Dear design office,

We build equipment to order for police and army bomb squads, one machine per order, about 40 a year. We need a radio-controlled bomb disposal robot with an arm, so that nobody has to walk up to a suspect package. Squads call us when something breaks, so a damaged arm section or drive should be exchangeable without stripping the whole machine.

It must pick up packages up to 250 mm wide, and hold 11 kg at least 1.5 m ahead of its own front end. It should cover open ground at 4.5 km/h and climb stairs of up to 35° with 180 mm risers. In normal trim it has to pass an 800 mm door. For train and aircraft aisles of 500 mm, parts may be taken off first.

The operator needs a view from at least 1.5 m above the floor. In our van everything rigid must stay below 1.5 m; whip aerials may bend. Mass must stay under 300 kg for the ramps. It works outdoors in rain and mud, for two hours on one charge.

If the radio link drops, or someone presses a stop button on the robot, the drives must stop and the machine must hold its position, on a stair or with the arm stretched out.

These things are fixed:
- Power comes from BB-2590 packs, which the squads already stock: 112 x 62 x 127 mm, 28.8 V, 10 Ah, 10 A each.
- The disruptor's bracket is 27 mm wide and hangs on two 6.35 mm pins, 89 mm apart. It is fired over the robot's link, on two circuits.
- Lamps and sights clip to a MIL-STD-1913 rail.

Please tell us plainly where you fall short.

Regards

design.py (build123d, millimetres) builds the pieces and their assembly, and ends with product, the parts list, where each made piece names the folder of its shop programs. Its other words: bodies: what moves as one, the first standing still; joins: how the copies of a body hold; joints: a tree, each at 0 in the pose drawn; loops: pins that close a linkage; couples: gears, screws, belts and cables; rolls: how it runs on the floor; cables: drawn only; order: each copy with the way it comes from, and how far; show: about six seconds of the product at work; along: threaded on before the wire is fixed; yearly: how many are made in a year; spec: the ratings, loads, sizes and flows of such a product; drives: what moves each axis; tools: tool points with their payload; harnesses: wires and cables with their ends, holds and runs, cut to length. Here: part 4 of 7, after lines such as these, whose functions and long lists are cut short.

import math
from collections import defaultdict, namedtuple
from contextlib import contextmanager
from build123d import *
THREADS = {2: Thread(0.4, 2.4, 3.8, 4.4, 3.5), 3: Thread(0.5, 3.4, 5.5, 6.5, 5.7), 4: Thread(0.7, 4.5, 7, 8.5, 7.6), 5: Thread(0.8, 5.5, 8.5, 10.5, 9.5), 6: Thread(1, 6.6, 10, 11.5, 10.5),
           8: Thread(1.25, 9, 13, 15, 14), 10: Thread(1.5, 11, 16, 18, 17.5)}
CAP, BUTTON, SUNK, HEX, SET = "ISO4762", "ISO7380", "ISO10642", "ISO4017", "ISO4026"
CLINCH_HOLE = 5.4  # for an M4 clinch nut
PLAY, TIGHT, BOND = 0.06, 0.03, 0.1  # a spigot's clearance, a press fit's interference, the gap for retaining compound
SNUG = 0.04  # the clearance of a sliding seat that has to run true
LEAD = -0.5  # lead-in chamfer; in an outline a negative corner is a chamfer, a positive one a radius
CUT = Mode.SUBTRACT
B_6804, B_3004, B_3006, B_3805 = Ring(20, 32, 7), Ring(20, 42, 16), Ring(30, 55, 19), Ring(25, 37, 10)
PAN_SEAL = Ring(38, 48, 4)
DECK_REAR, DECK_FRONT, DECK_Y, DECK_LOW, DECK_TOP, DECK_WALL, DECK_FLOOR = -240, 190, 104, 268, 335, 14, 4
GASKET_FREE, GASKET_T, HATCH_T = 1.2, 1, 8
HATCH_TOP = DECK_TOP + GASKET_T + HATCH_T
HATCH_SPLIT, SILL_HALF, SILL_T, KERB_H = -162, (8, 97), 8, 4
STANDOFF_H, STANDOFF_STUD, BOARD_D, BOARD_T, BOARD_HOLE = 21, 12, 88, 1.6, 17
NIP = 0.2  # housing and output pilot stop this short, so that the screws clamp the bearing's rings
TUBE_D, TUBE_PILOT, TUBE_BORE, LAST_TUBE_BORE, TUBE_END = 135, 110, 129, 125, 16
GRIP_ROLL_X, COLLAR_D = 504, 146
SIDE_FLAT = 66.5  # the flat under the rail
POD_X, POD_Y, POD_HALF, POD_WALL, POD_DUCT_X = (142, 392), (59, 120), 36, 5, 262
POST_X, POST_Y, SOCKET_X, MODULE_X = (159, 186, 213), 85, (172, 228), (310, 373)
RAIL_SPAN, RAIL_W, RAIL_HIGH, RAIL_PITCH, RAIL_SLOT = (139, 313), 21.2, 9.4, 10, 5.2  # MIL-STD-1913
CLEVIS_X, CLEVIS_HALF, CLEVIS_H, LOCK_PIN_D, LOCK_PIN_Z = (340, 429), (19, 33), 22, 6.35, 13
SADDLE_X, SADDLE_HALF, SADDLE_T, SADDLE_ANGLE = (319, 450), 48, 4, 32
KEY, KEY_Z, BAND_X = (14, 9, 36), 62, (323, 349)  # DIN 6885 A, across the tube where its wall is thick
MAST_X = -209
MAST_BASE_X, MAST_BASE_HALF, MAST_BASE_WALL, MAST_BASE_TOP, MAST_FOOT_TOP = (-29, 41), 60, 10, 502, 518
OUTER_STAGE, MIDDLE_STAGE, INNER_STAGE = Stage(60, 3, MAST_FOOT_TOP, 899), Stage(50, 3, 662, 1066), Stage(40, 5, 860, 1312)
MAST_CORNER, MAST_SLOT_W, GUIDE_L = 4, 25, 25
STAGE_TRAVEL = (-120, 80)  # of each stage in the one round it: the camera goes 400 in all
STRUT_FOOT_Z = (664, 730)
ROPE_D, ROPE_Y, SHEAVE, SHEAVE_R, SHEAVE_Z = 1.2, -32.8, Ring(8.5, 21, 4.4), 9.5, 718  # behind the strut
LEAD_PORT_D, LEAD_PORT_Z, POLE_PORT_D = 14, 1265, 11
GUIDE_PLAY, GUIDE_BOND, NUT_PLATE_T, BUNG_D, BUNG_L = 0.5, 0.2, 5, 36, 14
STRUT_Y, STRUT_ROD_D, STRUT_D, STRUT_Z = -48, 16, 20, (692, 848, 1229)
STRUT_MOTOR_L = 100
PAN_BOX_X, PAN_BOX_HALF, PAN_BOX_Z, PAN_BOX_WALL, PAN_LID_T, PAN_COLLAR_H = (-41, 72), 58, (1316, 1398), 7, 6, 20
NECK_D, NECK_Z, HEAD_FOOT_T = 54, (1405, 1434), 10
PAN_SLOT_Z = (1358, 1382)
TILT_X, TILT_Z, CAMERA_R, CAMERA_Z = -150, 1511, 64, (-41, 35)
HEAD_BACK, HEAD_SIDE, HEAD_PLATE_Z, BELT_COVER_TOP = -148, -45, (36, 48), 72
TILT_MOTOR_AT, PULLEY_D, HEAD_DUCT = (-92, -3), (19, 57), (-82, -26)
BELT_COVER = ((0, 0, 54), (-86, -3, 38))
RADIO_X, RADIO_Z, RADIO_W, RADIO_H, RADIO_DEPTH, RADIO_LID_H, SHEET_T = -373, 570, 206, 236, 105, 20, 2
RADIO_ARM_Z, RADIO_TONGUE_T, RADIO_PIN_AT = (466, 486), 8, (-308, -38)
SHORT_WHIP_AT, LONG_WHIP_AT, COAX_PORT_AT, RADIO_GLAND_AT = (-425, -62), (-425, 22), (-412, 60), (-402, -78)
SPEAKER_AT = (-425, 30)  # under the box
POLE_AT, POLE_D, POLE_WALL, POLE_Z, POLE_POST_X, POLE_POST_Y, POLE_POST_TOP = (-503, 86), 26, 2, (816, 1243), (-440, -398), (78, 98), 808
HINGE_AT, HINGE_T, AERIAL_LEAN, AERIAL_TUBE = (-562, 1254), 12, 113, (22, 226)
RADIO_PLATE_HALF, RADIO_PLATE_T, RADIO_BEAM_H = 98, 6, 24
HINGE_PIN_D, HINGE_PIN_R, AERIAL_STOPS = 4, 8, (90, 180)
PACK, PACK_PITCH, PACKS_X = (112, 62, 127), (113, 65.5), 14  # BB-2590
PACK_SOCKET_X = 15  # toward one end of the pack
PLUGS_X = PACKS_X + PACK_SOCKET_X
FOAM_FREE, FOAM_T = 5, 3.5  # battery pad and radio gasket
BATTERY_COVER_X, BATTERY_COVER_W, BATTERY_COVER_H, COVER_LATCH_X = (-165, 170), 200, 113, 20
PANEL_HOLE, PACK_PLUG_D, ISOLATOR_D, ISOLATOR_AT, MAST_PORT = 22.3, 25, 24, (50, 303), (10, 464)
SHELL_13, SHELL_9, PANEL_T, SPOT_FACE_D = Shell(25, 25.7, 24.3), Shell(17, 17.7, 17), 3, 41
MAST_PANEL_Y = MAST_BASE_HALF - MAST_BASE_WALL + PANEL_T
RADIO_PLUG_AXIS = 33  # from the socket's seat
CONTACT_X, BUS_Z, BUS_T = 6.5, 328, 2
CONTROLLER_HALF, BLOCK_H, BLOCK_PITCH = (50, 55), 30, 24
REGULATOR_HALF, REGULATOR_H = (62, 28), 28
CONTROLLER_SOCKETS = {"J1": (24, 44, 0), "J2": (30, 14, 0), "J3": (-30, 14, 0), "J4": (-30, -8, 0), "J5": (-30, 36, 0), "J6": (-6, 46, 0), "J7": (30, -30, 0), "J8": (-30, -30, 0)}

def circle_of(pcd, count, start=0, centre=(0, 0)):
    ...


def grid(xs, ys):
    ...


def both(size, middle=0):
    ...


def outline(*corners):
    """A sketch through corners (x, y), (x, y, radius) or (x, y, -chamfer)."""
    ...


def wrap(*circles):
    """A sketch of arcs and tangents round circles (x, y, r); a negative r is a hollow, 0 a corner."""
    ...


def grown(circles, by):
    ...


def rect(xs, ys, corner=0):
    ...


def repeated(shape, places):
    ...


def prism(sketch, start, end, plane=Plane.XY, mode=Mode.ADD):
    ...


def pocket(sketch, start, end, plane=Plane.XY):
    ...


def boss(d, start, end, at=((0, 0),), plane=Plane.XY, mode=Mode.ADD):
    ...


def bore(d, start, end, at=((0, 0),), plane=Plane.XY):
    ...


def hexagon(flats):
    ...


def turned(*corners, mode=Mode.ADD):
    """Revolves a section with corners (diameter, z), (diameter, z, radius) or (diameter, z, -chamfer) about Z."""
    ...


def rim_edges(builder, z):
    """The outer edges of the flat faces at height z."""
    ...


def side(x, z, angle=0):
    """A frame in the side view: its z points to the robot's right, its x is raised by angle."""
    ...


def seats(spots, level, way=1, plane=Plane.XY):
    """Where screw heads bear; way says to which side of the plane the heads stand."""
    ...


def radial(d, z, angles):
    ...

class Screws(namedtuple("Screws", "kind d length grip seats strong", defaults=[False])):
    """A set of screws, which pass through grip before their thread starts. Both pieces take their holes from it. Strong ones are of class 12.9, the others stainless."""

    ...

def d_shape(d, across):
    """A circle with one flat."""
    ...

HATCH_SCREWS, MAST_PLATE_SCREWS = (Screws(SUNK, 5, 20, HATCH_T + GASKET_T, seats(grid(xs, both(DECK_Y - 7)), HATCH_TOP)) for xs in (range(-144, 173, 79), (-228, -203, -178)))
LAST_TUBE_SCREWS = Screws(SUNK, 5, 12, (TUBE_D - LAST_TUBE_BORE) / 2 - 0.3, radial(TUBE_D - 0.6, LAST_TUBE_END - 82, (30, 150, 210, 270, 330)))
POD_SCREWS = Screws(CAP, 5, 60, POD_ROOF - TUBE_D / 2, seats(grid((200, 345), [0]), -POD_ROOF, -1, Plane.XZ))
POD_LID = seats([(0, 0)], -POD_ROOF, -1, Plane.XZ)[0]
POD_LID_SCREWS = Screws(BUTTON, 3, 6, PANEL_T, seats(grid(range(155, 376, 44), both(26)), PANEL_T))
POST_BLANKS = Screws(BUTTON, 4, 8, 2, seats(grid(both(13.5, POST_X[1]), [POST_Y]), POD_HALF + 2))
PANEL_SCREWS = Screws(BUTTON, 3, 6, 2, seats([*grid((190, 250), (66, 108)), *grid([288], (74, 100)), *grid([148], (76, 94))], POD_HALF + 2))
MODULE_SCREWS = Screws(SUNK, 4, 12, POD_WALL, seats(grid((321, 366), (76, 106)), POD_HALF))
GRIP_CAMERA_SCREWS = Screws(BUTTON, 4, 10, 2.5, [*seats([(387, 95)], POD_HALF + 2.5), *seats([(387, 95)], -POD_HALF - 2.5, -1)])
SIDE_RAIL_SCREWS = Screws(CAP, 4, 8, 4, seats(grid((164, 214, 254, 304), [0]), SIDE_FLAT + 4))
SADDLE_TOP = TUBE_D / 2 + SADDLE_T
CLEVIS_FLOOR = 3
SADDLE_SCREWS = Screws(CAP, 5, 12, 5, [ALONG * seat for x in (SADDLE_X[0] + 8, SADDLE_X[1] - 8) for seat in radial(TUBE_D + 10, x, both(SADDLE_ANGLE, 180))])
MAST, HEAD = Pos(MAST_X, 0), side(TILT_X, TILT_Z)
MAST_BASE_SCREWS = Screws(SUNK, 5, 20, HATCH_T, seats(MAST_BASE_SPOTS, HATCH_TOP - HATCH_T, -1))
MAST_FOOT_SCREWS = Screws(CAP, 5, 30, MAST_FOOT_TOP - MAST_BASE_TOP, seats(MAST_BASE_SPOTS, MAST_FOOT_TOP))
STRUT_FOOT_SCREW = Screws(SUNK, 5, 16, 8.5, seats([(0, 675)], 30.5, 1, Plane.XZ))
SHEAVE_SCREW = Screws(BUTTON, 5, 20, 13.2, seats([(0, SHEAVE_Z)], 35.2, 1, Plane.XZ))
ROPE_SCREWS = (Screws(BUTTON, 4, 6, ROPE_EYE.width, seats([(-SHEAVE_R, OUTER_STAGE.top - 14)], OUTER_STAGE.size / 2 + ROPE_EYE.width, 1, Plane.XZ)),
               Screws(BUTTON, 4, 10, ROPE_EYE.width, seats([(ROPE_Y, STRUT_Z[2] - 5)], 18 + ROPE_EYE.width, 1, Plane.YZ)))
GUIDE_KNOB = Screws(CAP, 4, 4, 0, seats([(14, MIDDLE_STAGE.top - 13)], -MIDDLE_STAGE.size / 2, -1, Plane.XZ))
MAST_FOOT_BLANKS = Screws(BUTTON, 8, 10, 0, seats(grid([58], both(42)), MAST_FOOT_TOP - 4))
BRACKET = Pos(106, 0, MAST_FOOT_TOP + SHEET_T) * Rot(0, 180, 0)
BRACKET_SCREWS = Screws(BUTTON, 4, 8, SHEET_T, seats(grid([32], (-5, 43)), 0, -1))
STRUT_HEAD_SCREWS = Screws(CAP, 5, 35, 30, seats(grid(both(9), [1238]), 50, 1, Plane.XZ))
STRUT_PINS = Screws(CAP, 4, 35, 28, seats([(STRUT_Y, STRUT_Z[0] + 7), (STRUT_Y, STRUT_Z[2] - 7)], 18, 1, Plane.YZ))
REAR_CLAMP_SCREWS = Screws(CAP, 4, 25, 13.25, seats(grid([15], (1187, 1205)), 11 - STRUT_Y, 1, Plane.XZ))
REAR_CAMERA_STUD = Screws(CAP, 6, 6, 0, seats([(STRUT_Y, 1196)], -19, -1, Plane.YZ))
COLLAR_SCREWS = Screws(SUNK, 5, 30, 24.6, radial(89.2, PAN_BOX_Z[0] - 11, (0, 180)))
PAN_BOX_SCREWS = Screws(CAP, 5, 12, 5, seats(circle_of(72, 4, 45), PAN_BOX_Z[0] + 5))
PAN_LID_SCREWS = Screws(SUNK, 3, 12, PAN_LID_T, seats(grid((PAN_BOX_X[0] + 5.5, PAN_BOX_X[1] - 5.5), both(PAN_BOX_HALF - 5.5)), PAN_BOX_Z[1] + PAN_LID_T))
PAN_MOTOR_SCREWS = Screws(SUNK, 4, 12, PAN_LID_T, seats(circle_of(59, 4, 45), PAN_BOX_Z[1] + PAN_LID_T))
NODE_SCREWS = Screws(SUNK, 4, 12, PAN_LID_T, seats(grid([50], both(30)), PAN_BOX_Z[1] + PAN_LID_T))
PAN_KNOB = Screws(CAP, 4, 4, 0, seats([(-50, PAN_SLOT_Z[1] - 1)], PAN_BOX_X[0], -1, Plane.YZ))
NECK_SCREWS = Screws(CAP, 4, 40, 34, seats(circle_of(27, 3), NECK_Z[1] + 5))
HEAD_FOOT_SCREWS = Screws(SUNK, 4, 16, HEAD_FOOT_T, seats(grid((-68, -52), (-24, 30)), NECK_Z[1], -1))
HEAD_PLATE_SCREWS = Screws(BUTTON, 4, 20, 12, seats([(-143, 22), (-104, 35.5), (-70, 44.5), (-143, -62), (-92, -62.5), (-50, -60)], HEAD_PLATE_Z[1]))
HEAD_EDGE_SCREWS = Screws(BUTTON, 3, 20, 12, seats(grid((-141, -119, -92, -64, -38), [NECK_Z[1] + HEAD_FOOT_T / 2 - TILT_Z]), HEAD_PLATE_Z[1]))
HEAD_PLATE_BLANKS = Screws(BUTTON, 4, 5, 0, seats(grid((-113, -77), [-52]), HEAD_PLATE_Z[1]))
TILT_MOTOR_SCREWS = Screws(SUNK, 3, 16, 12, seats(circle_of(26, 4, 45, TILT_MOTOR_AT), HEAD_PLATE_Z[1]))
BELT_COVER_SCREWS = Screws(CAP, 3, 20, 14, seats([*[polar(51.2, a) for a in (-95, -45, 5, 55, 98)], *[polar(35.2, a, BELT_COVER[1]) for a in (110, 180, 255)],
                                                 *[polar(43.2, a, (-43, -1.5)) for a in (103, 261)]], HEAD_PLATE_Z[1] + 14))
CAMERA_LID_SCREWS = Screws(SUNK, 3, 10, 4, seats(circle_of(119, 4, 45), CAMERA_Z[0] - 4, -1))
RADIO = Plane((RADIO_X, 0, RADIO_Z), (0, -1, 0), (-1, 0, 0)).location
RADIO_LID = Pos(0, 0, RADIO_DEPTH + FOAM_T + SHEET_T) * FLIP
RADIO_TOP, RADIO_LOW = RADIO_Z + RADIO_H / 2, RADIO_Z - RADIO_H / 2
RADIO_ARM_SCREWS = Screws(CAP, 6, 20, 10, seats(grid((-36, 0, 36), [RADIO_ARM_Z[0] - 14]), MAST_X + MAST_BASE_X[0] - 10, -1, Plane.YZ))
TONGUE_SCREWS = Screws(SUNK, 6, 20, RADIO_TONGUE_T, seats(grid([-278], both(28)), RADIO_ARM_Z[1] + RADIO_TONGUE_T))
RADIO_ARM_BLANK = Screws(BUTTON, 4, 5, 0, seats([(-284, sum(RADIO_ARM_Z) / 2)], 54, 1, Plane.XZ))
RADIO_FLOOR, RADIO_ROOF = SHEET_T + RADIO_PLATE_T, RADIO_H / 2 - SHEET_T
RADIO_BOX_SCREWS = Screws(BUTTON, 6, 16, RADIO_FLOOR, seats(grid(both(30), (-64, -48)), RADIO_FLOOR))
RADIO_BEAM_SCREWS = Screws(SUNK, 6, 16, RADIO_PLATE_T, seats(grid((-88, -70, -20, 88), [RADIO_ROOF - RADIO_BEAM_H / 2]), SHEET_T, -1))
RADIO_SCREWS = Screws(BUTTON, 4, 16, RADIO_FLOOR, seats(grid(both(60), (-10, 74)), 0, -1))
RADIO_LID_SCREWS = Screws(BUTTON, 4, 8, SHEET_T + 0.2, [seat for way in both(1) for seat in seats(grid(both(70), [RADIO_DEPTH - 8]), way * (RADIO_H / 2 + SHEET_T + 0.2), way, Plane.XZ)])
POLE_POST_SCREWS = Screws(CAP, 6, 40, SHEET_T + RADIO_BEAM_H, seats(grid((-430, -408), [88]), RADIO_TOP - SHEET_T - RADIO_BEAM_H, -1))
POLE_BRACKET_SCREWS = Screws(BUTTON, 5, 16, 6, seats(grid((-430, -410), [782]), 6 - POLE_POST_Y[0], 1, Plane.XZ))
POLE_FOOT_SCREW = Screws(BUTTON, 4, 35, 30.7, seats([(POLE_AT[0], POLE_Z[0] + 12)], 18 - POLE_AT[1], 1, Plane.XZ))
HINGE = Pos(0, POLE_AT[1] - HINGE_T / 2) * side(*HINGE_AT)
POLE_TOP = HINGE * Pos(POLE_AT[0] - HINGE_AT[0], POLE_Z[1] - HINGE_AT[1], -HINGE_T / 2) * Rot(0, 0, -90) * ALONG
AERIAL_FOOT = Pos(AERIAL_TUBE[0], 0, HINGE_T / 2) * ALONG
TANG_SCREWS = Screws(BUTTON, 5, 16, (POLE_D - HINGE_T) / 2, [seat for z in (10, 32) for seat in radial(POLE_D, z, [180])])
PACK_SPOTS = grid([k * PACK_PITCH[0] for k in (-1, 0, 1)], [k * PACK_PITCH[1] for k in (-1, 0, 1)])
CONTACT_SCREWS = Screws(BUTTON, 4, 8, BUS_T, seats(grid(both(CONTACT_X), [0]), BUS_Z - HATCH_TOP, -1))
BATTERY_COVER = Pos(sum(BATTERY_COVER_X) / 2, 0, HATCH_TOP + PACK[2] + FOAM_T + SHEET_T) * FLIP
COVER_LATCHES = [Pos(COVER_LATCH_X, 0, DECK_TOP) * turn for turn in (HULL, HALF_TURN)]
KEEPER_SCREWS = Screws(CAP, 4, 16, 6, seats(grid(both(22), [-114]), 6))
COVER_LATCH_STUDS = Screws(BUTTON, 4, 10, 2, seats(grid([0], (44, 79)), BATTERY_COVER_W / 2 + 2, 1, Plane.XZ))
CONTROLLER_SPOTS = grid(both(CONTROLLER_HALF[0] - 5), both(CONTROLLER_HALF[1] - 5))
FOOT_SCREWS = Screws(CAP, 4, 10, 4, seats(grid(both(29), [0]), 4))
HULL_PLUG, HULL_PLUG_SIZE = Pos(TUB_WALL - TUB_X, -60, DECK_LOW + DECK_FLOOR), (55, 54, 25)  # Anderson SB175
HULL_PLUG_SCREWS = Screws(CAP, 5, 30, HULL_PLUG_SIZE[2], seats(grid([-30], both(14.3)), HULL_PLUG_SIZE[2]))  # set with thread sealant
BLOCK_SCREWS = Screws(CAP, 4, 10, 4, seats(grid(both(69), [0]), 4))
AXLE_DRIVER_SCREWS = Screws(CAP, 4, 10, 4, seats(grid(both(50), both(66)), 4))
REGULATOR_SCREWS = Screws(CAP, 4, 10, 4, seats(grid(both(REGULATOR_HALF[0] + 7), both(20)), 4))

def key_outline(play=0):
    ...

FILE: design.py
def make_pod_lid():
    with BuildPart() as lid:
        prism(rect(POD_X, both(POD_HALF), 3), 0, PANEL_T)
        pocket(repeated(d_shape(SHELL_9.hole, SHELL_9.flat), grid(SOCKET_X, [0])), 0, PANEL_T)
        POD_SCREWS.moved(POD_LID.inverse()).drill(THREADS[5].bore, PANEL_T, PANEL_T)
        POD_LID_SCREWS.clear()
    return lid.part


def make_pod_panel():
    with BuildPart() as panel:
        prism(rect((POD_X[0] + 2, 293), (62, 112), -6), POD_HALF, POD_HALF + 2)
        bore(7.4, POD_HALF, POD_HALF + 2, grid(POST_X, [POST_Y]))
        PANEL_SCREWS.clear()
        POST_BLANKS.clear()
    return panel.part


def make_binding_post():
    with BuildPart() as post:
        turned((0, -11), (4, -11), (4, -7), (7, -7), (7, 0), (13, 0), (13, 4), (9, 4), (9, 6), (12, 6), (11, 15, 2), (4, 15), (4, 10), (0, 10))
    return post.part


def jam_nut_neck(shell, length):
    boss(shell.thread, -length, 0)
    pocket(rect(both(shell.thread), (shell.flat - shell.hole / 2 - 0.1, shell.thread)), -length, 0)


def make_capped_socket():
    with BuildPart() as socket:
        jam_nut_neck(SHELL_9, 14)
        turned((0, 0), (26, 0), (26, 3), (20, 3), (20, 7), (27, 7, -1), (27, 23, -2), (7, 23), (7, 28, 2), (0, 28))
        bore(3, 7, 23, circle_of(28.5, 12))
    return socket.part


def make_pod_module():
    with BuildPart() as module:
        prism(rect(MODULE_X, (70, 112), 3), 9, POD_HALF - POD_WALL)
        MODULE_SCREWS.tap()
    return module.part


def make_grip_camera():
    front = POD_X[1]
    with BuildPart() as camera:
        prism(outline((front, 69), (436, 69, 4), (436, 112), (front, 121)), *both(POD_HALF + 2.5))
        for way in both(1):
            prism(outline((356, 91, 3), (376, 91), (382, 84), (front, 84), (front, 104), (378, 101), (356, 101, 3)), way * POD_HALF, way * (POD_HALF + 2.5))
        prism(outline((front + 3, 112), (430, 88), (484, 106), (472, 141), (front + 3, 126)), -27, 27)
        pocket(outline((452, 98), (486, 109), (476, 139), (444, 132)), -24, 24)
        GRIP_CAMERA_SCREWS.clear()
    return camera.part


def make_side_rail():
    half = RAIL_W / 2
    with BuildPart() as rail:
        prism(outline((-7.8, 0), (7.8, 0), (7.8, 3.4), (half, 6.2), (half, 6.7), (7.9, RAIL_HIGH), (-7.9, RAIL_HIGH), (-half, 6.7), (-half, 6.2), (-7.8, 3.4)), *RAIL_SPAN, Plane.YZ)
        pocket(repeated(rect(both(RAIL_SLOT / 2), both(half)), grid(range(RAIL_SPAN[0] + 7, RAIL_SPAN[1] - 3, RAIL_PITCH), [0])), RAIL_HIGH - 3, RAIL_HIGH)
        SIDE_RAIL_SCREWS.moved(Pos(0, 0, -SIDE_FLAT)).clear(6)
    return rail.part


def make_saddle():
    """Its two clevises take a disruptor's bracket on lock pins. The key leads the recoil into the tube; the screws only hold it down."""
    (x, y), top = CLEVIS_HALF, SADDLE_TOP + CLEVIS_H
    with BuildPart() as saddle:
        prism(outline((-SADDLE_HALF, 50), (SADDLE_HALF, 50), (SADDLE_HALF, SADDLE_TOP, -3), (-SADDLE_HALF, SADDLE_TOP, -3)), *SADDLE_X, Plane.YZ)
        prism(repeated(outline((-x, SADDLE_TOP), (x, SADDLE_TOP), (x, top, -5), (-x, top, -5)), grid(CLEVIS_X, [0])), -y, y, Plane.XZ)
        pocket(rect(SADDLE_X, both(14)), SADDLE_TOP + CLEVIS_FLOOR, top)
        bore(LOCK_PIN_D + 0.15, -y, y, grid(CLEVIS_X, [SADDLE_TOP + LOCK_PIN_Z]), Plane.XZ)
        bore(TUBE_D, *SADDLE_X, plane=Plane.YZ)
        pocket(key_outline(SNUG), 0, KEY_Z + KEY[1] + NIP)
        bore(12.5, 0, SADDLE_TOP, grid([GRIP_ROLL_X + LAST_TUBE_SCREWS.seats[0].position.Z], both(37)))  # leaves two of the tube's screws free
        for way in both(1):
            notch = Rot(0, 0, -way * SADDLE_ANGLE) * rect(both(17.5, 10 * way), (TUBE_D / 2 + SADDLE_SCREWS.grip, TUBE_D), 3.2)
            for end in SADDLE_X:
                pocket(notch, *both(15, end), Plane.YZ)
        SADDLE_SCREWS.clear()
    return saddle.part


def make_key():
    with BuildPart() as key:
        prism(key_outline(), KEY_Z, KEY_Z + KEY[1])
    return key.part


def make_lock_pin(grip):
    with BuildPart() as pin:
        turned((0, -grip - 7), (LOCK_PIN_D, -grip - 7, -1), (LOCK_PIN_D, -grip - 3), (LOCK_PIN_D + 0.9, -grip - 0.6), (LOCK_PIN_D, -grip - 0.1), (LOCK_PIN_D, 0), (13, 0), (13, 9), (18, 13),
               (18, 17), (7, 17), (7, 23, 1), (0, 23))
        with Locations(Pos(15, 0, 15) * Rot(90, 0, 0)):
            Torus(11, 0.9)
    return pin.part


# ---------------------------------------------------------------- Mast

def rounded_square(size, corner):
    return rect(both(size / 2), both(size / 2), corner)


def make_mast_base():
    back, front = MAST_BASE_X
    with BuildPart() as base:
        prism(rect(MAST_BASE_X, both(MAST_BASE_HALF)), HATCH_TOP, MAST_BASE_TOP)
        pocket(rect((back + MAST_BASE_WALL, front - MAST_BASE_WALL), both(MAST_BASE_HALF - MAST_BASE_WALL)), HATCH_TOP, MAST_BASE_TOP)
        bore(PANEL_HOLE, -MAST_BASE_HALF, 0, [MAST_PORT], Plane.XZ)
        pocket(repeated(d_shape(SHELL_13.hole, SHELL_13.flat), [MAST_PORT]), 0, MAST_BASE_HALF, Plane.XZ)
        for way in both(1):
            bore(SPOT_FACE_D, way * MAST_PANEL_Y, way * MAST_BASE_HALF, [MAST_PORT], Plane.XZ)
        MAST_BASE_SCREWS.tap()
        MAST_FOOT_SCREWS.tap()
        RADIO_ARM_SCREWS.moved(MAST.inverse()).tap(MAST_BASE_WALL)
    return base.part


def make_mast_foot():
    with BuildPart() as foot:
        prism(rect((-31, 79), both(66), 4), MAST_BASE_TOP, MAST_FOOT_TOP)
        prism(rounded_square(OUTER_STAGE.size - 2 * OUTER_STAGE.wall - 0.2, 3), MAST_FOOT_TOP, MAST_FOOT_TOP + 20)
        bore(BUNG_D, MAST_BASE_TOP, MAST_FOOT_TOP + 20)
        pocket(rect((42, 68), both(52), 6), MAST_FOOT_TOP - 4, MAST_FOOT_TOP)
        MAST_FOOT_SCREWS.clear()
        MAST_FOOT_BLANKS.tap(12)
        BRACKET_SCREWS.moved(BRACKET).tap()
    return foot.part


def make_accessory_bracket():
    far, t = 71, SHEET_T
    with BuildPart() as bracket:
        prism(outline((-15, 0), (far, 0, 2 * t), (far, 28), (far - t, 28), (far - t, t, t), (-15, t)), *both(37), Plane.YZ)
        BRACKET_SCREWS.clear()
    return bracket.part


def guide_screw(stage):
    """Its tip stands in a hole of the guide."""
    return Screws(BUTTON, 3, 4, 0, seats([(6, stage.top - 13)], stage.size / 2, 1, Plane.YZ))


def mast_tube(stage):
    prism(rounded_square(stage.size, MAST_CORNER), stage.low, stage.top)
    pocket(rounded_square(stage.size - 2 * stage.wall, max(MAST_CORNER - stage.wall, 0)), stage.low, stage.top)


def make_outer_stage():
    """The strut's foot runs in its slot."""
    with BuildPart() as tube:
        mast_tube(OUTER_STAGE)
        pocket(rect(both(MAST_SLOT_W / 2), (OUTER_STAGE.low + 22, OUTER_STAGE.top - 26), 3.2), 26, 31, Plane.XZ)
        for screws in (guide_screw(OUTER_STAGE), ROPE_SCREWS[0]):
            screws.tap(OUTER_STAGE.wall)
    return tube.part


def make_middle_stage():
    with BuildPart() as tube:
        mast_tube(MIDDLE_STAGE)
        for screws in (STRUT_FOOT_SCREW, SHEAVE_SCREW):
            screws.drill(THREADS[5].clear, 0, screws.length)
        for screws in (guide_screw(MIDDLE_STAGE), GUIDE_KNOB):
            screws.tap(MIDDLE_STAGE.wall)
    return tube.part


def make_nut_plate():
    face = MIDDLE_STAGE.size / 2 - MIDDLE_STAGE.wall
    with BuildPart() as plate:
        prism(rect(both(8), STRUT_FOOT_Z, 2), face - NUT_PLATE_T, face)
        for screws in (STRUT_FOOT_SCREW, SHEAVE_SCREW):
            screws.moved(side(0, 0).inverse()).tap(NUT_PLATE_T)
    return plate.part


def make_inner_stage():
    with BuildPart() as tube:
        mast_tube(INNER_STAGE)
        STRUT_HEAD_SCREWS.tap(INNER_STAGE.wall)
        COLLAR_SCREWS.tap(INNER_STAGE.wall)
        bore(2.5, 14, 21, [(6, MIDDLE_STAGE.top + 40)], Plane.YZ)
        bore(LEAD_PORT_D, -21, -14, [(0, LEAD_PORT_Z)], Plane.YZ)  # for the leads of strut and rear camera
    return tube.part


def make_mast_guide(stage, inner):
    """Bonded into the mouth of a stage; the inner one runs in it."""
    with BuildPart() as guide:
        prism(rounded_square(stage.size - 2 * stage.wall - GUIDE_BOND, 2), -GUIDE_L, 0)
        prism(rounded_square(stage.size + 1, MAST_CORNER), 0, 4)
        pocket(rounded_square(inner.size + GUIDE_PLAY, 3.5), -GUIDE_L, 4)
        for screws in (guide_screw(stage), *[GUIDE_KNOB] * (stage is MIDDLE_STAGE)):
            screws._replace(grip=2 * stage.wall).moved(Pos(0, 0, -stage.top)).clear()
    return guide.part


def make_mast_slider(stage, inner):
    """Bonded on the foot of the stage that runs inside. The large one is open for the strut's foot."""
    with BuildPart() as slider:
        prism(rounded_square(stage.size - 2 * stage.wall - GUIDE_PLAY, 2), inner.low, inner.low + GUIDE_L)
        pocket(rounded_square(inner.size + GUIDE_BOND, 3.5), inner.low, inner.low + GUIDE_L)
        if stage is OUTER_STAGE:
            pocket(rect(both(MAST_SLOT_W / 2), (-stage.size, 0)), *STRUT_FOOT_Z)
    return slider.part


def make_strut_foot():
    """Screwed to the middle stage through the outer stage's slot. The sheave turns on its boss."""
    face = -STRUT_FOOT_SCREW.seats[0].position.Y
    with BuildPart() as foot:
        prism(rect(both(MAST_SLOT_W / 2 - GUIDE_PLAY), STRUT_FOOT_Z, 2), MIDDLE_STAGE.size / 2, face, Plane.XZ)
        prism(rect(both(18), (STRUT_Z[0] - 6, STRUT_Z[0] + 14), 2), face, 12 - STRUT_Y, Plane.XZ)
        boss(SHEAVE.bore - BOND, face, -SHEAVE_SCREW.seats[0].position.Y, [(0, SHEAVE_Z)], Plane.XZ)
        bore(STRUT_ROD_D + 0.1, STRUT_Z[0], STRUT_Z[0] + 14, [(0, STRUT_Y)])
        for screws in (STRUT_FOOT_SCREW, SHEAVE_SCREW, STRUT_PINS):
            screws.clear()
        STRUT_PINS.tap(8)
    return foot.part


def make_sheave():
    half, root = SHEAVE.width / 2, 2 * SHEAVE_R - ROPE_D
    with BuildPart() as sheave:
        turned((SHEAVE.bore, -half), (SHEAVE.od, -half), (SHEAVE.od, -1), (root, -1), (root, 1), (SHEAVE.od, 1), (SHEAVE.od, half), (SHEAVE.bore, half))
    return sheave.part


def make_strut_head():
    with BuildPart() as head:
        prism(rect(both(18), (STRUT_Y - 14, -INNER_STAGE.size / 2), 2), STRUT_Z[2] - 14, 1247)
        bore(STRUT_D + 0.1, STRUT_Z[2] - 14, STRUT_Z[2], [(0, STRUT_Y)])
        STRUT_HEAD_SCREWS.clear(12)
        ROPE_SCREWS[1].tap()
        STRUT_PINS.clear()
        STRUT_PINS.tap(8)
    return head.part


def make_strut(upper):
    low, mouth, top = STRUT_Z
    with BuildPart() as strut:
        if upper:
            turned((STRUT_ROD_D + 0.1, mouth), (STRUT_D + 3, mouth, -1.5), (STRUT_D + 3, mouth + 16), (STRUT_D, mouth + 16), (STRUT_D, top), (0, top),
                   (0, top - STRUT_MOTOR_L), (STRUT_ROD_D + 0.1, top - STRUT_MOTOR_L))
        else:
            boss(STRUT_ROD_D, low, top - STRUT_MOTOR_L + STAGE_TRAVEL[0])
        STRUT_PINS.moved(Pos(0, -STRUT_Y)).clear()
    return strut.part


def make_rear_camera_clamp():
    with BuildPart() as clamp:
        prism(rect((-19, 21), (STRUT_Y - 15, STRUT_Y + 14), 2), 1178, 1214)
        bore(STRUT_D, 1178, 1214, [(0, STRUT_Y)])
        pocket(rect((0, 21), both(2.25, STRUT_Y)), 1178, 1214)
        REAR_CLAMP_SCREWS.clear(4)
        REAR_CLAMP_SCREWS.tap(13)
        REAR_CAMERA_STUD.tap(10)
    return clamp.part


def make_rear_camera():
    with BuildPart() as camera:
        turned((0, -6), (6, -6), (6, 0), (38, 0, 4), (38, 32), (40, 32), (40, 38), (38, 38), (38, 68, 3), (28, 68), (28, 65), (0, 65))
        prism(outline((-16, 30), (-23, 34), (-28, 69), (-24, 70), (-16, 50)), -14, 14, Plane.YZ)
    return camera.part


def make_pan_collar():
    top = PAN_BOX_Z[0]
    with BuildPart() as collar:
        turned((30, top - PAN_COLLAR_H), (90, top - PAN_COLLAR_H, -2), (90, top), (30, top, -1))
        pocket(rounded_square(INNER_STAGE.size + 0.1, 3.5), top - PAN_COLLAR_H, INNER_STAGE.top)
        COLLAR_SCREWS.clear(0.6)
        bore(6.5, -7, 1, plane=Plane(radial(90, top - 6, [-66])[0]))
        PAN_BOX_SCREWS.tap()
    return collar.part


def make_pan_box():
    (back, front), (low, top) = PAN_BOX_X, PAN_BOX_Z
    with BuildPart() as box:
        prism(rect(PAN_BOX_X, both(PAN_BOX_HALF), 3), low, top)
        pocket(rect((back + PAN_BOX_WALL, front - PAN_BOX_WALL), both(PAN_BOX_HALF - PAN_BOX_WALL), 11), low + 5, top)
        bore(30, low, low + 5)
        pocket(wrap((-29, PAN_SLOT_Z[1], 2.5), (30, PAN_SLOT_Z[1], 2.5)), PAN_BOX_HALF - 3, PAN_BOX_HALF, Plane.XZ)
        pocket(rect((back - 4, 24), both(3, PAN_SLOT_Z[0]), 2.2), PAN_BOX_HALF - 3, PAN_BOX_HALF, Plane.XZ)
        PAN_KNOB.tap()
        PAN_BOX_SCREWS.clear()
        PAN_LID_SCREWS.tap()
    return box.part


def make_pan_side_plate():
    back, low, top, slot = PAN_BOX_X[0] + 3, PAN_SLOT_Z[0] + 3, PAN_BOX_Z[1], PAN_SLOT_Z[1]
    with BuildPart() as plate:
        prism(outline((back, low, 1), (24, low, 1), (24, slot - 9, 3), (53, slot - 9, 3), (53, slot + 9, 3), (24, slot + 9, 3), (24, top, 1), (back, top, 1)), 0, SHEET_T)
        pocket(wrap((-29, slot, 2.5), (30, slot, 2.5)), 0, SHEET_T)
    return plate.part


def make_pan_knob():
    with BuildPart() as knob:
        turned((0, -PAN_KNOB.length), (4, -PAN_KNOB.length, -0.4), (4, 0), (8, 0), (8, 5), (16, 5, -1), (16, 15, 3), (0, 15))
    return knob.part


def make_pan_lid():
    with BuildPart() as lid:
        prism(rect(PAN_BOX_X, both(PAN_BOX_HALF), 3), PAN_BOX_Z[1], PAN_BOX_Z[1] + PAN_LID_T)
        bore(40, PAN_BOX_Z[1], NECK_Z[0])
        bore(PAN_SEAL.od, PAN_BOX_Z[1] + PAN_LID_T - PAN_SEAL.width, NECK_Z[0])
        for screws in (PAN_LID_SCREWS, PAN_MOTOR_SCREWS, NODE_SCREWS):
            screws.clear()
    return lid.part


def make_pan_case():
    top = PAN_BOX_Z[1]
    with BuildPart() as case:
        turned((13, top - 42), (66, top - 42, -1), (66, top), (38.1, top), (38.1, top - 13), (13, top - 13))
        PAN_MOTOR_SCREWS.tap()
    return case.part


def make_pan_output():
    with BuildPart() as flange:
        turned((13, PAN_BOX_Z[1] - 12.9), (38, PAN_BOX_Z[1] - 12.9), (38, NECK_Z[0]), (13, NECK_Z[0]))
        NECK_SCREWS.tap()
    return flange.part


def make_mast_node():
    with BuildPart() as node:
        prism(rect((38, 62), both(40), 3), PAN_BOX_Z[1] - 26, PAN_BOX_Z[1])
        NODE_SCREWS.tap()
    return node.part


def make_neck():
    with BuildPart() as neck:
        turned((14, NECK_Z[0]), (NECK_D, NECK_Z[0], LEAD), (NECK_D, NECK_Z[1] - 4, -1.5), (NECK_D - 8, NECK_Z[1] - 4), (NECK_D - 8, NECK_Z[1]), (14, NECK_Z[1], -2))
        NECK_SCREWS.clear()
    return neck.part


# ---------------------------------------------------------------- Camera head

def make_head_foot():
    low = NECK_Z[1]
    with BuildPart() as foot:
        prism(rect((TILT_X + HEAD_BACK - MAST_X, 30), (-HEAD_PLATE_Z[0], -HEAD_SIDE), 3), low, low + HEAD_FOOT_T)
        pocket(wrap((0, 0, 6), (-19, 0, 6)), low, low + HEAD_FOOT_T)
        NECK_SCREWS.clear(5)
        HEAD_FOOT_SCREWS.clear()
        HEAD_EDGE_SCREWS.moved(MAST.inverse() * HEAD).tap()
    return foot.part


def make_head_housing():
    low = NECK_Z[1] + HEAD_FOOT_T - TILT_Z
    with BuildPart() as housing:
        prism(outline((HEAD_BACK, low), (-29, low), (-29, 0), (-46, 0), (-46, 51), (-72, 50, 20), (HEAD_BACK, 28, 4)), HEAD_SIDE, HEAD_PLATE_Z[0])
        bore(2 * CAMERA_R + 4, HEAD_SIDE, HEAD_PLATE_Z[0])
        pocket(outline((-138, -58, 9), (-71, -58, 9), (-71, 39, 9), (-138, 20, 9)), HEAD_SIDE + 6, HEAD_PLATE_Z[0])
        bore(14, 48, -low, [(-79, 0)], Plane.XZ)
        HEAD_FOOT_SCREWS.moved(HEAD.inverse() * MAST).tap(9)
        HEAD_PLATE_SCREWS.tap()
    return housing.part


def make_head_plate():
    inner, outer = HEAD_PLATE_Z
    low = NECK_Z[1] - TILT_Z
    with BuildPart() as plate:
        prism(wrap((0, 0, CAMERA_R), (-44, 62, -11), (-70, 30, 20), (HEAD_BACK + 4, 25, 4), (HEAD_BACK + 3, low + 3, 3), (-35, low + 4, 4), (-23, -68, -7)), inner, outer)
        chamfer(rim_edges(plate, outer), 1)
        bore(B_3805.seat, outer - B_3805.width, outer)
        bore(B_3805.od - 3, inner, outer)
        bore(14, inner, outer, [TILT_MOTOR_AT])
        bore(9, inner, outer, [HEAD_DUCT])
        HEAD_PLATE_SCREWS.clear()
        HEAD_EDGE_SCREWS.clear()
        HEAD_PLATE_BLANKS.tap()
        TILT_MOTOR_SCREWS.clear()
        BELT_COVER_SCREWS.tap()
    return plate.part


def make_belt_cover():
    with BuildPart() as cover:
        prism(wrap(*BELT_COVER), HEAD_PLATE_Z[1], BELT_COVER_TOP)
        chamfer(rim_edges(cover, BELT_COVER_TOP), 4)
        pocket(wrap(*grown(BELT_COVER, -7.5)), HEAD_PLATE_Z[1], BELT_COVER_TOP - 3)
        BELT_COVER_SCREWS.clear(10)
    return cover.part


def make_tilt_motor():
    with BuildPart() as motor:
        boss(32, -28, HEAD_PLATE_Z[0], [TILT_MOTOR_AT])
        boss(13.95, HEAD_PLATE_Z[0], HEAD_PLATE_Z[0] + 4, [TILT_MOTOR_AT])
        bore(6.1, 26, HEAD_PLATE_Z[0] + 4, [TILT_MOTOR_AT])
        TILT_MOTOR_SCREWS.tap()
    return motor.part


def make_pulley(d, shaft):
    with BuildPart() as pulley:
        turned((shaft + BOND, 0), (shaft + 4, 0), (shaft + 4, 1), (d + 4, 1), (d + 4, 1.8), (d, 1.8), (d, 8.2), (d + 4, 8.2), (d + 4, 9), (shaft + BOND, 9))
    return pulley.part


def make_tilt_belt():
    wheels = ((*TILT_MOTOR_AT, PULLEY_D[0] / 2), (0, 0, PULLEY_D[1] / 2))
    with BuildPart() as belt:
        prism(wrap(*grown(wheels, 1.4)), 2.2, 8)
        pocket(wrap(*wheels), 2.2, 8)
    return belt.part


def make_camera_drum():
    far, near = CAMERA_Z
    seat = HEAD_PLATE_Z[1] - B_3805.width
    with BuildPart() as drum:
        turned((110, far, LEAD), (2 * CAMERA_R, far), (2 * CAMERA_R, near, -1), (29, near), (29, seat), (B_3805.journal, seat), (B_3805.journal, seat + 19, LEAD), (16, seat + 19, -2),
               (16, near - 5), (110, near - 5))
        bore(40.1, 45, CAMERA_R, plane=Plane.YZ)
        bore(52, 58, CAMERA_R, plane=Plane.YZ)
        CAMERA_LID_SCREWS.tap()
    return drum.part


def make_camera_lid():
    face = CAMERA_Z[0]
    with BuildPart() as lid:
        turned((0, face - 4), (2 * CAMERA_R + 2, face - 4, -1), (2 * CAMERA_R + 2, face), (110 - PLAY, face), (110 - PLAY, face + 2, LEAD), (0, face + 2))
        CAMERA_LID_SCREWS.clear()
    return lid.part


def make_lens_ring():
    with BuildPart() as ring:
        turned((40.1, 0), (51.9, 0), (51.9, 9, 3), (34, 9, -1), (34, 5), (40.1, 5))
    return ring.part


# ---------------------------------------------------------------- Radio

def folded(width, depth, length, plane):
    """A sheet bent up at both ends, with an inside radius of one thickness."""
    out, inside = width / 2, width / 2 - SHEET_T
    prism(outline((-out, depth), (-out, 0, 2 * SHEET_T), (out, 0, 2 * SHEET_T), (out, depth), (inside, depth), (inside, SHEET_T, SHEET_T), (-inside, SHEET_T, SHEET_T), (-inside, depth)),
          *both(length / 2), plane)


def tray(width, height, depth):  # the weld beads are left out
    """Four flanges that meet corner to corner, with a relief at each foot. Seams and reliefs are welded shut before painting."""
    for across, along, plane, wall in ((width, height, Plane.XZ, Plane.YZ), (height, width, Plane.YZ, Plane.XZ)):
        folded(across, depth, along - 4 * SHEET_T, plane)
        for way in both(1):
            prism(rect(both(along / 2 - SHEET_T - 0.3), (3 * SHEET_T, depth)), way * across / 2, way * (across / 2 - SHEET_T), wall)

def make_radio_box():
    here = RADIO.inverse()
    floor = Plane(here)
    with BuildPart() as box:
        tray(RADIO_W, RADIO_H, RADIO_DEPTH)
        bore(19.4, RADIO_TOP - 3, RADIO_TOP, [SHORT_WHIP_AT, LONG_WHIP_AT], floor)  # NMO mounts
        bore(6.7, RADIO_TOP - 3, RADIO_TOP, [COAX_PORT_AT], floor)  # SMA bulkhead
        bore(16.4, RADIO_LOW, RADIO_LOW + 3, [RADIO_GLAND_AT, SPEAKER_AT], floor)
        bore(7, RADIO_LOW, RADIO_LOW + 3, [(s.position.X, s.position.Y) for s in POLE_POST_SCREWS.seats], floor)  # drains, and the driver's way to the post's screws
        for screws in (RADIO_BOX_SCREWS, RADIO_SCREWS, POLE_POST_SCREWS.moved(here)):
            screws.clear()
        RADIO_LID_SCREWS.drill(CLINCH_HOLE, 0, 3 * SHEET_T)
    return box.part


def make_radio_lid():
    with BuildPart() as lid:
        tray(RADIO_W + 2 * SHEET_T + 0.4, RADIO_H + 2 * SHEET_T + 0.4, RADIO_LID_H)
        RADIO_LID_SCREWS.moved(RADIO_LID.inverse()).clear()
    return lid.part


def make_radio_gasket():
    with BuildPart() as gasket:
        prism(rect(both(RADIO_W / 2 - 0.5), both(RADIO_H / 2 - 0.5), 1), SHEET_T, SHEET_T + FOAM_FREE)
        pocket(rect(both(RADIO_W / 2 - 9), both(RADIO_H / 2 - 9), 4), SHEET_T, SHEET_T + FOAM_FREE)
    return gasket.part


def make_speaker():
    with BuildPart() as speaker:
        turned((0, -10), (16, -10), (16, 0), (56, 0), (56, 22, 3), (46, 22), (44, 19), (0, 19))
    return speaker.part


def make_radio_plate():
    """With the beam, it leads a knock on the pole past the thin box to the tongue."""
    with BuildPart() as plate:
        prism(rect(both(RADIO_PLATE_HALF), (-84, RADIO_ROOF - 2.5), 4), SHEET_T, RADIO_FLOOR)
        for screws in (RADIO_BOX_SCREWS, RADIO_SCREWS, RADIO_BEAM_SCREWS):
            screws.clear()
    return plate.part


def make_radio_beam():
    half = RADIO_PLATE_HALF
    with BuildPart() as beam:
        prism(outline((-half, RADIO_FLOOR), (half, RADIO_FLOOR), (half, 26), (-72, 26, 7), (-72, 67, 3), (-half, 67, 3)), -RADIO_ROOF, RADIO_BEAM_H - RADIO_ROOF, Plane.XZ)
        POLE_POST_SCREWS.moved(RADIO.inverse()).clear()
        RADIO_BEAM_SCREWS.tap()
    return beam.part


def make_radio():
    with BuildPart() as radio:
        prism(rect(both(90), (-18, 82), 4), RADIO_FLOOR, 22)
        prism(rect(both(90), (-18, 45), 4), 22, 66)
        RADIO_SCREWS.tap()
    return radio.part


def make_radio_arm():
    wall, (low, top) = MAST_X + MAST_BASE_X[0], RADIO_ARM_Z
    with BuildPart() as arm:
        prism(outline((wall, top), (-326, top), (-326, low), (wall - 10, low), (wall - 10, low - 26), (wall, low - 26)), -56, 56, Plane.XZ)
        bore(LOCK_PIN_D + 0.15, low, top, [RADIO_PIN_AT])
        pocket(wrap(*[(x, (low + top) / 2, 4.5) for x in (-306, -281)]), 54, 56, Plane.XZ)
        RADIO_ARM_BLANK.tap()
        RADIO_ARM_SCREWS.clear()
        TONGUE_SCREWS.tap(top - low)
    return arm.part


def make_radio_tongue():
    low, top = RADIO_ARM_Z[1], RADIO_ARM_Z[1] + RADIO_TONGUE_T
    with BuildPart() as tongue:
        prism(outline((RADIO_X, low), (-262, low), (-262, top), (RADIO_X + 8, top, 5.5), (RADIO_X + 8, 532), (RADIO_X, 532)), -48, 48, Plane.XZ)
        prism(outline((RADIO_X + 8, low), (-310, low), (-310, top), (-322, top, 12), (RADIO_X + 8, 532)), -3, 3, Plane.XZ)
        bore(7.5, low, top, [RADIO_PIN_AT])
        TONGUE_SCREWS.clear()
        RADIO_BOX_SCREWS.moved(RADIO).tap(8)
    return tongue.part


def make_short_whip():
    with BuildPart() as whip:
        turned((0, -8), (19.05, -8), (19.05, 0), (44, 0), (36, 18, 3), (15, 18), (15, 83), (9, 88), (7, 108), (5, 110), (5, 128), (11, 128, 2), (11, 170, 2), (3, 172), (3, 326), (7, 328), (7, 334), (0, 334))
    return whip.part


def make_long_whip():
    with BuildPart() as whip:
        turned((0, -8), (19.05, -8), (19.05, 0), (44, 0), (44, 8), (40, 9), (40, 35, 3), (12, 37), (10, 58), (3.4, 60), (3.4, 420), (12, 424, 2), (12, 473, 2), (3, 478), (3, 858), (5, 859), (5, 864), (0, 864))
    return whip.part


def make_pole_post():
    with BuildPart() as post:
        prism(rect(POLE_POST_X, POLE_POST_Y), RADIO_TOP, POLE_POST_TOP)
        POLE_POST_SCREWS.tap()
        POLE_BRACKET_SCREWS.tap()
    return post.part


def make_pole_bracket():
    top = POLE_POST_TOP
    with BuildPart() as bracket:
        prism(rect((POLE_AT[0] - 19, -390), both(18, POLE_AT[1]), 3), top, POLE_Z[0])
        prism(rect((POLE_AT[0] - 19, -464), both(18, POLE_AT[1]), 3), POLE_Z[0], top + 30)
        prism(rect((-458, -400), (POLE_POST_Y[0] - 6, POLE_POST_Y[0])), top - 50, top)
        bore(POLE_D + 0.1, POLE_Z[0], top + 30, [POLE_AT])
        bore(4.5, top, POLE_Z[0], [POLE_AT])  # drains the pole
        POLE_BRACKET_SCREWS.clear()
        POLE_FOOT_SCREW._replace(grip=6).clear()
        POLE_FOOT_SCREW.tap(6)
    return bracket.part


def make_pole_tube(length, ports, foot=False):
    """ports: (distance from the hinge's end, side) of the holes for the coaxial lead."""
    with BuildPart() as tube:
        turned((POLE_D - 2 * POLE_WALL, 0), (POLE_D, 0), (POLE_D, length), (POLE_D - 2 * POLE_WALL, length))
        for z, angle in ports:
            bore(POLE_PORT_D, -POLE_D / 2, 1, plane=Plane(radial(POLE_D, z, [angle])[0]))
        TANG_SCREWS.clear()
        if foot:
            POLE_FOOT_SCREW.moved(POLE_TOP.inverse()).drill(THREADS[4].clear, 0, POLE_FOOT_SCREW.length)
    return tube.part


def make_hinge_arm():
    x = POLE_AT[0] - HINGE_AT[0]
    with BuildPart() as arm:
        prism(outline((-11, -11, 10), (x - 9, -11), (x - 9, -53, 2), (x + 9, -53, 2), (x + 9, -11), (x + 20, -11, 3), (x + 20, 11, 3), (-11, 11, 10)), -HINGE_T, 0)
        bore(6.4, -HINGE_T, 0, grid(both(10, x), [-14.2]))  # lets the pole seat on the shoulders
        bore(8, -HINGE_T, 0)
        bore(HINGE_PIN_D - 0.02, -HINGE_T, 0, [(HINGE_PIN_R, 0)])
        TANG_SCREWS.moved(HINGE.inverse() * POLE_TOP).tap(HINGE_T)
    return arm.part


def make_hinge_knuckle():
    with BuildPart() as knuckle:
        prism(wrap((0, 0, 16), (22, -17, -8), (62, -7, 2), (62, 7, 2), (22, 17, -8)), 0, HINGE_T)
        bore(8.1, 0, HINGE_T)
        with BuildSketch():  # the stop pin's slot
            SlotArc(Edge.make_circle(HINGE_PIN_R, start_angle=-AERIAL_STOPS[1], end_angle=-AERIAL_STOPS[0]), HINGE_PIN_D + 0.1)
        extrude(amount=6, mode=CUT)
        TANG_SCREWS.moved(AERIAL_FOOT).tap(HINGE_T)
    return knuckle.part


def make_hinge_knob():
    with BuildPart() as knob:
        turned((0, -2 * HINGE_T), (8, -2 * HINGE_T, -0.8), (8, 0), (20, 0), (20, 5), (34, 7), (34, 18, 3), (14, 18), (14, 16), (0, 16))
    return knob.part


def make_top_aerial():
    with BuildPart() as aerial:
        turned((0, -12), (POLE_D - 2 * POLE_WALL - BOND, -12), (POLE_D - 2 * POLE_WALL - BOND, 0), (POLE_D, 0), (POLE_D, 3), (12, 5), (12, 12), (18, 12), (18, 22), (14, 22), (13, 147, 5), (0, 147))
    return aerial.part


def make_coax_port():
    with BuildPart() as port:
        boss(6.35, -10, 10)
        prism(hexagon(9.5), 0, 3)
    return port.part


def make_grommet(hole, wall):
    with BuildPart() as grommet:
        turned((hole - 2, -wall - 1.2), (hole + 1.6, -wall - 1.2, LEAD), (hole + 1.6, -wall), (hole, -wall), (hole, 0), (hole + 2, 0), (hole + 2, 1, LEAD), (hole - 2, 1, LEAD))
    return grommet.part


def make_gland():
    with BuildPart() as gland:
        turned((9, -8), (16, -8), (16, 0), (22, 0), (22, 4), (18, 4), (18, 16, 3), (9, 16))
    return gland.part


# ---------------------------------------------------------------- Batteries and electrics

def make_mast_plate():
    """It stays on the deck, with mast and radio, when the hatch comes off."""
    low = HATCH_TOP - HATCH_T
    with BuildPart() as plate:
        prism(outline((DECK_REAR, -DECK_Y, 6), (HATCH_SPLIT - 0.3, -DECK_Y), (HATCH_SPLIT - 0.3, DECK_Y), (DECK_REAR, DECK_Y, 6)), low, HATCH_TOP)
        pocket(rect((MAST_X - 18, MAST_X + 30), both(44), 9), low, HATCH_TOP)
        MAST_PLATE_SCREWS.clear()
        MAST_BASE_SCREWS.moved(MAST).clear()
    return plate.part


def make_hatch():
    """The way to the tub. Each row of three packs stands in a well, which takes the jolts off their plugs."""
    low, top = HATCH_TOP - HATCH_T, HATCH_TOP + KERB_H
    well = rect(both(PACK_PITCH[0] + PACK[0] / 2 + 0.5), both(PACK[1] / 2 + 0.4), 3.5)
    with BuildPart() as hatch:
        prism(outline((HATCH_SPLIT + 0.3, -DECK_Y), (DECK_FRONT - 1, -DECK_Y, 6), (DECK_FRONT - 1, DECK_Y, 6), (HATCH_SPLIT + 0.3, DECK_Y)), low, top)
        pocket(repeated(well, grid([PACKS_X], (-PACK_PITCH[1], 0, PACK_PITCH[1]))), HATCH_TOP, top)
        bore(PACK_PLUG_D, low, HATCH_TOP, [(PLUGS_X + x, y) for x, y in PACK_SPOTS])
        pocket(repeated(rect(both(10), both(9)), [(s.position.X, s.position.Y) for s in HATCH_SCREWS.seats]), HATCH_TOP, top)
        HATCH_SCREWS.clear()
    return hatch.part


def make_gasket():
    behind, before = both(SILL_HALF[0], HATCH_SPLIT)
    with BuildPart() as gasket:
        prism(rect((DECK_REAR, DECK_FRONT - 1), both(DECK_Y), 6), DECK_TOP + GASKET_T - GASKET_FREE, DECK_TOP + GASKET_T)
        for xs in ((DECK_REAR + 6, behind), (before, DECK_FRONT - DECK_WALL)):
            pocket(rect(xs, both(DECK_Y - DECK_WALL), 12), DECK_LOW, HATCH_TOP)
        HATCH_SCREWS.clear()
        MAST_PLATE_SCREWS.clear()
    return gasket.part


def make_pack():
    with BuildPart() as pack:
        prism(rect(both(PACK[0] / 2), both(PACK[1] / 2), 4), 0, PACK[2])
        bore(16.1, 0, 9, [(PACK_SOCKET_X, 0)])
    return pack.part


def make_hull_plug():
    length, width, height = HULL_PLUG_SIZE
    with BuildPart() as plug:
        prism(rect((-length, 0), both(width / 2), 2), 0, height)
        HULL_PLUG_SCREWS.clear()
    return plug.part


def make_pack_plug():
    with BuildPart() as plug:
        turned((0, -HATCH_T - 2), (PACK_PLUG_D + 5, -HATCH_T - 2), (PACK_PLUG_D + 5, -HATCH_T), (PACK_PLUG_D - BOND, -HATCH_T), (PACK_PLUG_D - BOND, 0), (16, 0), (16, 8, -1), (0, 8))
        boss(8, BUS_Z + BUS_T - HATCH_TOP, -HATCH_T - 2, grid(both(CONTACT_X), [0]))
        CONTACT_SCREWS.tap()
    return plug.part


def make_bus_bar():
    """A comb that joins the like poles of all packs; the second is the same, turned round."""
    with BuildPart() as bar:
        prism(rect(both(PACK_PITCH[0] + 4.5, CONTACT_X), (74, 88), 2), 0, BUS_T)
        prism(repeated(rect(both(4.5, CONTACT_X), (-70.5, 80), 2), [(k * PACK_PITCH[0], 0) for k in (-1, 0, 1)]), 0, BUS_T)
        bore(THREADS[4].clear, 0, BUS_T, [(x + CONTACT_X, y) for x, y in PACK_SPOTS])
    return bar.part


def make_battery_cover():
    with BuildPart() as cover:
        folded(BATTERY_COVER_W, BATTERY_COVER_H, BATTERY_COVER_X[1] - BATTERY_COVER_X[0], Plane.YZ)
        for latch in COVER_LATCHES:
            COVER_LATCH_STUDS.moved(BATTERY_COVER.inverse() * latch).drill(COVER_LATCH_STUDS.d, 0, 3 * SHEET_T)
    return cover.part


def make_battery_pad():
    """Stuck under the cover, it presses every pack into its well."""
    with BuildPart() as pad:
        prism(rect(both(150), both(80), 6), SHEET_T, SHEET_T + FOAM_FREE)
        pocket(repeated(rect(both(138), both(20), 6), grid([0], both(PACK_PITCH[1] / 2))), SHEET_T, SHEET_T + FOAM_FREE)
    return pad.part


def make_keeper():
    with BuildPart() as keeper:
        prism(rect(both(28), (-120, -105)), 0, 6)
        prism(outline((-105, 6), (-105, 27), (-112, 27), (-112, 22), (-108, 22), (-108, 6)), -15, 15, Plane.YZ)
        KEEPER_SCREWS.clear()
    return keeper.part


def make_cover_latch():
    wall = BATTERY_COVER_W / 2
    with BuildPart() as latch:
        prism(rect(both(13), (36, 88), 2), wall, wall + 15, Plane.XZ)
        pocket(rect(both(10), (38, 86), 2), wall + 2, wall + 15, Plane.XZ)
        prism(rect(both(10), (54, 70)), wall + 9, wall + 17, Plane.XZ)
        prism(rect(both(10), (18, 38), 3), wall + 12.2, wall + 15, Plane.XZ)
        pocket(rect(both(7), (22, 35)), wall + 12, wall + 15, Plane.XZ)
        prism(rect(both(7), (18, 22)), wall + 8.2, wall + 13, Plane.XZ)
        COVER_LATCH_STUDS.clear()
    return latch.part


def make_controller_board(pegs=True):
    x, y, _ = CONTROLLER_SOCKETS["J1"]
    with BuildPart() as board:
        prism(rect(both(CONTROLLER_HALF[0]), both(CONTROLLER_HALF[1]), 3), 0, BOARD_T)
        bore(3.2, 0, BOARD_T, CONTROLLER_SPOTS)
        if pegs:
            bore(3, 0, BOARD_T, grid(both(8.02, x), [y - 3.175]))  # Molex Mega-Fit
    return board.part


def make_axle_driver():
    with BuildPart() as driver:
        prism(rect(both(58), both(72), 4), 0, 4)
        prism(rect(both(58), both(58), 4), 4, 28)
        AXLE_DRIVER_SCREWS.clear()
    return driver.part


def make_regulator():
    """The packs' diodes take no current back: it turns what the drives give when they brake into heat, which the side frame carries off."""
    x, y = REGULATOR_HALF
    with BuildPart() as regulator:
        prism(rect(both(x + 14), both(y), 4), 0, 4)
        prism(rect(both(x), both(y), 4), 4, REGULATOR_H)
        REGULATOR_SCREWS.clear()
    return regulator.part


def make_contactor():
    with BuildPart() as contactor:
        prism(rect(both(35), both(12), 6), 0, 4)
        boss(44, 0, 52)
        FOOT_SCREWS.clear()
    return contactor.part


def make_fuse_block():
    with BuildPart() as block:
        prism(rect(both(75), both(15), 4), 0, 4)
        prism(rect(both(62), both(15), 4), 4, BLOCK_H)
        BLOCK_SCREWS.clear()
    return block.part


def make_isolator():
    with BuildPart() as switch:
        turned((0, -34), (ISOLATOR_D, -34), (ISOLATOR_D, 0), (48, 0), (48, 6, -2), (30, 6), (30, 12), (0, 12))
        prism(rect(both(20), both(5), 3), 12, 26)
    return switch.part


def make_stop_button():
    with BuildPart() as button:
        turned((0, -34), (22, -34), (22, 0), (32, 0), (32, 8), (20, 8), (20, 16), (40, 16), (40, 28, 7), (0, 28))
    return button.part


def make_radio_socket():
    with BuildPart() as socket:
        jam_nut_neck(SHELL_13, 14)
        turned((0, 0), (38, 0), (38, 3), (22, 3), (22, 19), (0, 19))
    return socket.part


def make_radio_plug():
    with BuildPart() as plug:
        boss(29, 9, RADIO_PLUG_AXIS)
        for d, start, end in ((26, -18, 14), (33, 14, 24), (27, 24, 40), (18, 40, 48)):
            boss(d, -start, -end, [(0, RADIO_PLUG_AXIS)], Plane.XZ)
        bore(22, 9, 19)
    return plug.part
